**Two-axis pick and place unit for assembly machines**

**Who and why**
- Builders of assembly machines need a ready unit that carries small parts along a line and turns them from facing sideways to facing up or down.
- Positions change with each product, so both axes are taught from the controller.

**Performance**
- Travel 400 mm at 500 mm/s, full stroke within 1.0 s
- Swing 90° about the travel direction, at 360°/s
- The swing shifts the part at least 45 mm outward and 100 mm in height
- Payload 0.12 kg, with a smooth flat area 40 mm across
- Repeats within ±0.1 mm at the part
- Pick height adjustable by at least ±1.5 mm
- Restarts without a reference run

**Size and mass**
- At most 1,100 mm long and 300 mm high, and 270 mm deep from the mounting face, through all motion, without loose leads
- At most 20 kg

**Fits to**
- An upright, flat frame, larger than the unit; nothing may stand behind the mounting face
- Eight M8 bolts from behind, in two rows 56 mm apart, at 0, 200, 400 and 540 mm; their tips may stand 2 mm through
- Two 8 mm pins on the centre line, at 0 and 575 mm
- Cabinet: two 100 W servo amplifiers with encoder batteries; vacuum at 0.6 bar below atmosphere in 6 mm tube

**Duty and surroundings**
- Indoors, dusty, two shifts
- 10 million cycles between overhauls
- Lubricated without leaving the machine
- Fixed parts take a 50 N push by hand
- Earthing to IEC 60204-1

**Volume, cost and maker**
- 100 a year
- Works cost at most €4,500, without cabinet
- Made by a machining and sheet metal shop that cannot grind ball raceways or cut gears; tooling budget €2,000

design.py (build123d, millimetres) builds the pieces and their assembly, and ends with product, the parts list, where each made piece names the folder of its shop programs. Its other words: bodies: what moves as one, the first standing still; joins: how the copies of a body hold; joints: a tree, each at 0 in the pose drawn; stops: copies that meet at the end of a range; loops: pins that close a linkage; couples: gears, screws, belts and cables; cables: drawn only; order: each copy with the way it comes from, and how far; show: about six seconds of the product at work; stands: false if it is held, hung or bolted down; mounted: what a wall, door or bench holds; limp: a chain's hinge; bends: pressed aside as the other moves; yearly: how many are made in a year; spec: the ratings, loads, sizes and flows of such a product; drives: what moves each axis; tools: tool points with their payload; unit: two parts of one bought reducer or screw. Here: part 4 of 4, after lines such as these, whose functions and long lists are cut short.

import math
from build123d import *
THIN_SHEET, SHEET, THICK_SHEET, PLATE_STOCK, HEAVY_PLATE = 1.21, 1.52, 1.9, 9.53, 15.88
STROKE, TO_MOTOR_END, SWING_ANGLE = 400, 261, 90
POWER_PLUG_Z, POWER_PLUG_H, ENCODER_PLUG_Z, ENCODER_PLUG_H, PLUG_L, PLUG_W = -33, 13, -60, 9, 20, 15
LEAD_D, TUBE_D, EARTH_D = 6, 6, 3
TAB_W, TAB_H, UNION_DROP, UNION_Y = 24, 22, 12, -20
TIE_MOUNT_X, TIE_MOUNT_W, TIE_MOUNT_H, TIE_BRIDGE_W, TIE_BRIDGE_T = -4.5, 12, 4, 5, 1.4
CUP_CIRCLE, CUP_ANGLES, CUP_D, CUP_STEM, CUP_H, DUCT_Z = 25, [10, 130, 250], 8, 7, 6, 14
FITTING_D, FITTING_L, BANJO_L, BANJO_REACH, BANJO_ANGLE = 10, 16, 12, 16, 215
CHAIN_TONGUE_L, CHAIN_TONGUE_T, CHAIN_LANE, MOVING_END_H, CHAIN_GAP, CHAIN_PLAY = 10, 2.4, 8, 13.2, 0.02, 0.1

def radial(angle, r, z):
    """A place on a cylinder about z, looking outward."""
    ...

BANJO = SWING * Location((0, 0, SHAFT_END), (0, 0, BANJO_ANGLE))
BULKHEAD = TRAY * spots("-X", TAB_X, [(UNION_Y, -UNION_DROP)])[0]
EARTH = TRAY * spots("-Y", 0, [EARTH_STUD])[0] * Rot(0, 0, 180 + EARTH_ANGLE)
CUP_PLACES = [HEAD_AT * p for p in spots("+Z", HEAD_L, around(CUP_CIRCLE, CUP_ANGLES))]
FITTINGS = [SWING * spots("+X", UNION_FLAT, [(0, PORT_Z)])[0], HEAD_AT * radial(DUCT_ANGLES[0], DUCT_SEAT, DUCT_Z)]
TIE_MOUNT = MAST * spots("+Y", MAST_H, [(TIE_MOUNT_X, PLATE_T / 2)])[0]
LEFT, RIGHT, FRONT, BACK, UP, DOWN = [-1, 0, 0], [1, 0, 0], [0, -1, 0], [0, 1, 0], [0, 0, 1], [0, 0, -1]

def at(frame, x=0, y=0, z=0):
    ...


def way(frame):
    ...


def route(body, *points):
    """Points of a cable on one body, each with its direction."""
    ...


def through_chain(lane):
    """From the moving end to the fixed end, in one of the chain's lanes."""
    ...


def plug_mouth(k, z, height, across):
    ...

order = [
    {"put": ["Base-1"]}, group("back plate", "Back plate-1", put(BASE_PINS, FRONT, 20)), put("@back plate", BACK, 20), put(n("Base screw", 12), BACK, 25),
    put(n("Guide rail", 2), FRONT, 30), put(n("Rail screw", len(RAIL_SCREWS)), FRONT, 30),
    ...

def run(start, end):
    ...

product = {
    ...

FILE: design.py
    # Supply, from the machine's cabinet: two servo amplifiers on 200 V AC, each giving 106 V, 0.8 A (2.4 A peak) and 5 V, 0.2 A for its encoder;
    # breaker and fuses are there too, and the stop button, which cuts both amplifiers and leaves the vacuum on. There are no brakes, switches or fans.
    # Each encoder counts whole turns too, on its amplifier's 3.6 V battery while the power is off, so neither axis is homed and the soft limits hold from the start.
    # Each servo's frame is earthed through its power lead, the back plate through its bolts to the machine, and the tray by its stud and cable 8 (1.5 mm2).
    # Travel servo: amplifier 1, cable 1 (U, V, W, earth; 0.75 mm2) and cable 2 (encoder). Swing servo: amplifier 2, cables 3 and 4, through the chain.
    # Vacuum, -0.6 bar from the cabinet's ejector: tube 5 to the bulkhead union, 6 to the rotary union, 7 from the shaft to the head.
    "cables": [
        {"d": LEAD_D, "finish": "black rubber", "through": route("frame", (*plug_mouth(0, POWER_PLUG_Z, POWER_PLUG_H, -4), -1, -0.35, -0.1), (-152, -41, 29, -1, 0, 0.05),
                                                                 (-192, -30, 57, -0.35, 0.15, 1), (-193, -30, 90, 0.1, 0, 1), (-163, -32, 149, 0.6, 0, 1))},
        {"d": LEAD_D, "finish": "black rubber", "through": route("frame", (*plug_mouth(0, ENCODER_PLUG_Z - 1, ENCODER_PLUG_H, 0), *LEFT), (-186, -30, 59, -0.3, 0, 1),
                                                                 (-185, -30, 90, 0.15, 0, 1), (-164, -32, 137, 0.7, 0, 1))},
        {"d": LEAD_D, "finish": "black rubber", "through": route("carriage", (*plug_mouth(1, POWER_PLUG_Z, POWER_PLUG_H, 4), -1, 0, -0.3), (427, -120, 149.5, -1, 0, 0.1),
                                                                 (396, -123, 165, -0.45, 0, 1), (398, -121, 196, 0.6, 0, 1), (428, -120, 209, 1, 0, 0), (467, -119.7, 205, 1, 0, 0),
                                                                 (484, -115, 215, 1, 0.5, 0.9), (*at(TIE_MOUNT, -LEAD_D / 2, 0, TIE_MOUNT_H + LEAD_D / 2), *BACK), (496, -56, 226, -1, 0.3, -0.5), (477, -52, 196, -0.3, 0.1, -1),
                                                                 (469, -42, 144, 0, 0.3, -1))
         + through_chain(-CHAIN_LANE) + route("frame", (365, -42, 245, -1, -0.15, -0.1), (312, -48, 236, *LEFT), (266, -48, 259, -0.6, 0, 1), (256, -47, 273, -0.7, 0, 1))},
        {"d": LEAD_D, "finish": "black rubber", "through": route("carriage", (*plug_mouth(1, ENCODER_PLUG_Z - 1, ENCODER_PLUG_H, -3), -1, 0, 0.3), (401, -127, 178, 0, 0, 1),
                                                                 (420, -127, 206, 1, 0, 0.2), (467, -126.3, 205, 1, 0, 0), (485, -124, 217, 1, 0.3, 1), (*at(TIE_MOUNT, LEAD_D / 2, 0, TIE_MOUNT_H + LEAD_D / 2), *BACK),
                                                                 (501, -51, 223, -1, 0.1, -0.7), (485, -51, 195, -0.3, 0.1, -1), (473, -34, 145, 0, 0.3, -1))
         + through_chain(0) + route("frame", (365, -35, 244, -1, -0.15, -0.1), (312, -41, 235, *LEFT), (272, -41, 250, -0.6, 0, 1), (263, -41, 272, -0.2, 0, 1))},
        {"d": TUBE_D, "finish": "#6fb4ee plastic", "through": route("frame", (*at(BULKHEAD, z=3), *LEFT), (246, UNION_Y, 255, -1, 0, 0.2))},
        {"d": TUBE_D, "finish": "#6fb4ee plastic", "through": route("carriage", (*at(FITTINGS[0], z=3), *BACK), (564, -60, 182, *BACK), (537, -29, 180, -1, 0.3, -0.1),
                                                                   (495, -21, 172, -1, 0.1, -0.4), (472, -19, 143, 0, 0, -1))
         + through_chain(CHAIN_LANE) + route("frame", (*at(BULKHEAD, z=-1), *LEFT))},
        {"d": TUBE_D, "finish": "#6fb4ee plastic", "through": route("arm", (*at(BANJO, 6, 0, BANJO_L / 2), *way(BANJO * radial(0, 0, 0))),
                                                                   (*at(BANJO, BANJO_REACH, 0, BANJO_L / 2), *way(BANJO * radial(0, 0, 0))), (625, -146, 150, 0, 0.15, -1),
                                                                   (*at(FITTINGS[1], z=FITTING_L), *[-v for v in way(FITTINGS[1])]), (*at(FITTINGS[1], z=3), *[-v for v in way(FITTINGS[1])]))},
        {"d": EARTH_D, "finish": "black rubber", "through": route("frame", (*at(EARTH, 12, 0, SHEET + 0.8 + 1.65), *way(EARTH * radial(0, 0, 0))), (277, -16, 234, -1, -0.8, 0.1),
                                                                  (265, -32, 248, -0.3, -0.3, 1), (260, -35, 272, -0.2, 0, 1))},
    ],
    "order": order,
    "show": [*run(0, 128), {"move": {"swing": SWING_ANGLE}, "seconds": 0.8}, *run(128, -256), {"move": {"swing": 0}, "seconds": 0.8}, *run(-256, 0)],
    "stands": False,
    "mounted": ["Back plate-1"],
    "spec": {"grams": 16800, "watts": 200, "mates": [["Back plate-1", "M8"]],
             "flows": [{"of": "air", "bar": 0.6, "in": at(FITTINGS[0], z=1), "out": at(BANJO, 4, 0, BANJO_L / 2), "bore": 1.5},
                       *[{"of": "air", "bar": 0.6, "in": at(FITTINGS[1], z=1), "out": at(cup, z=CUP_STEM), "bore": 1.5} for cup in CUP_PLACES]]},
}
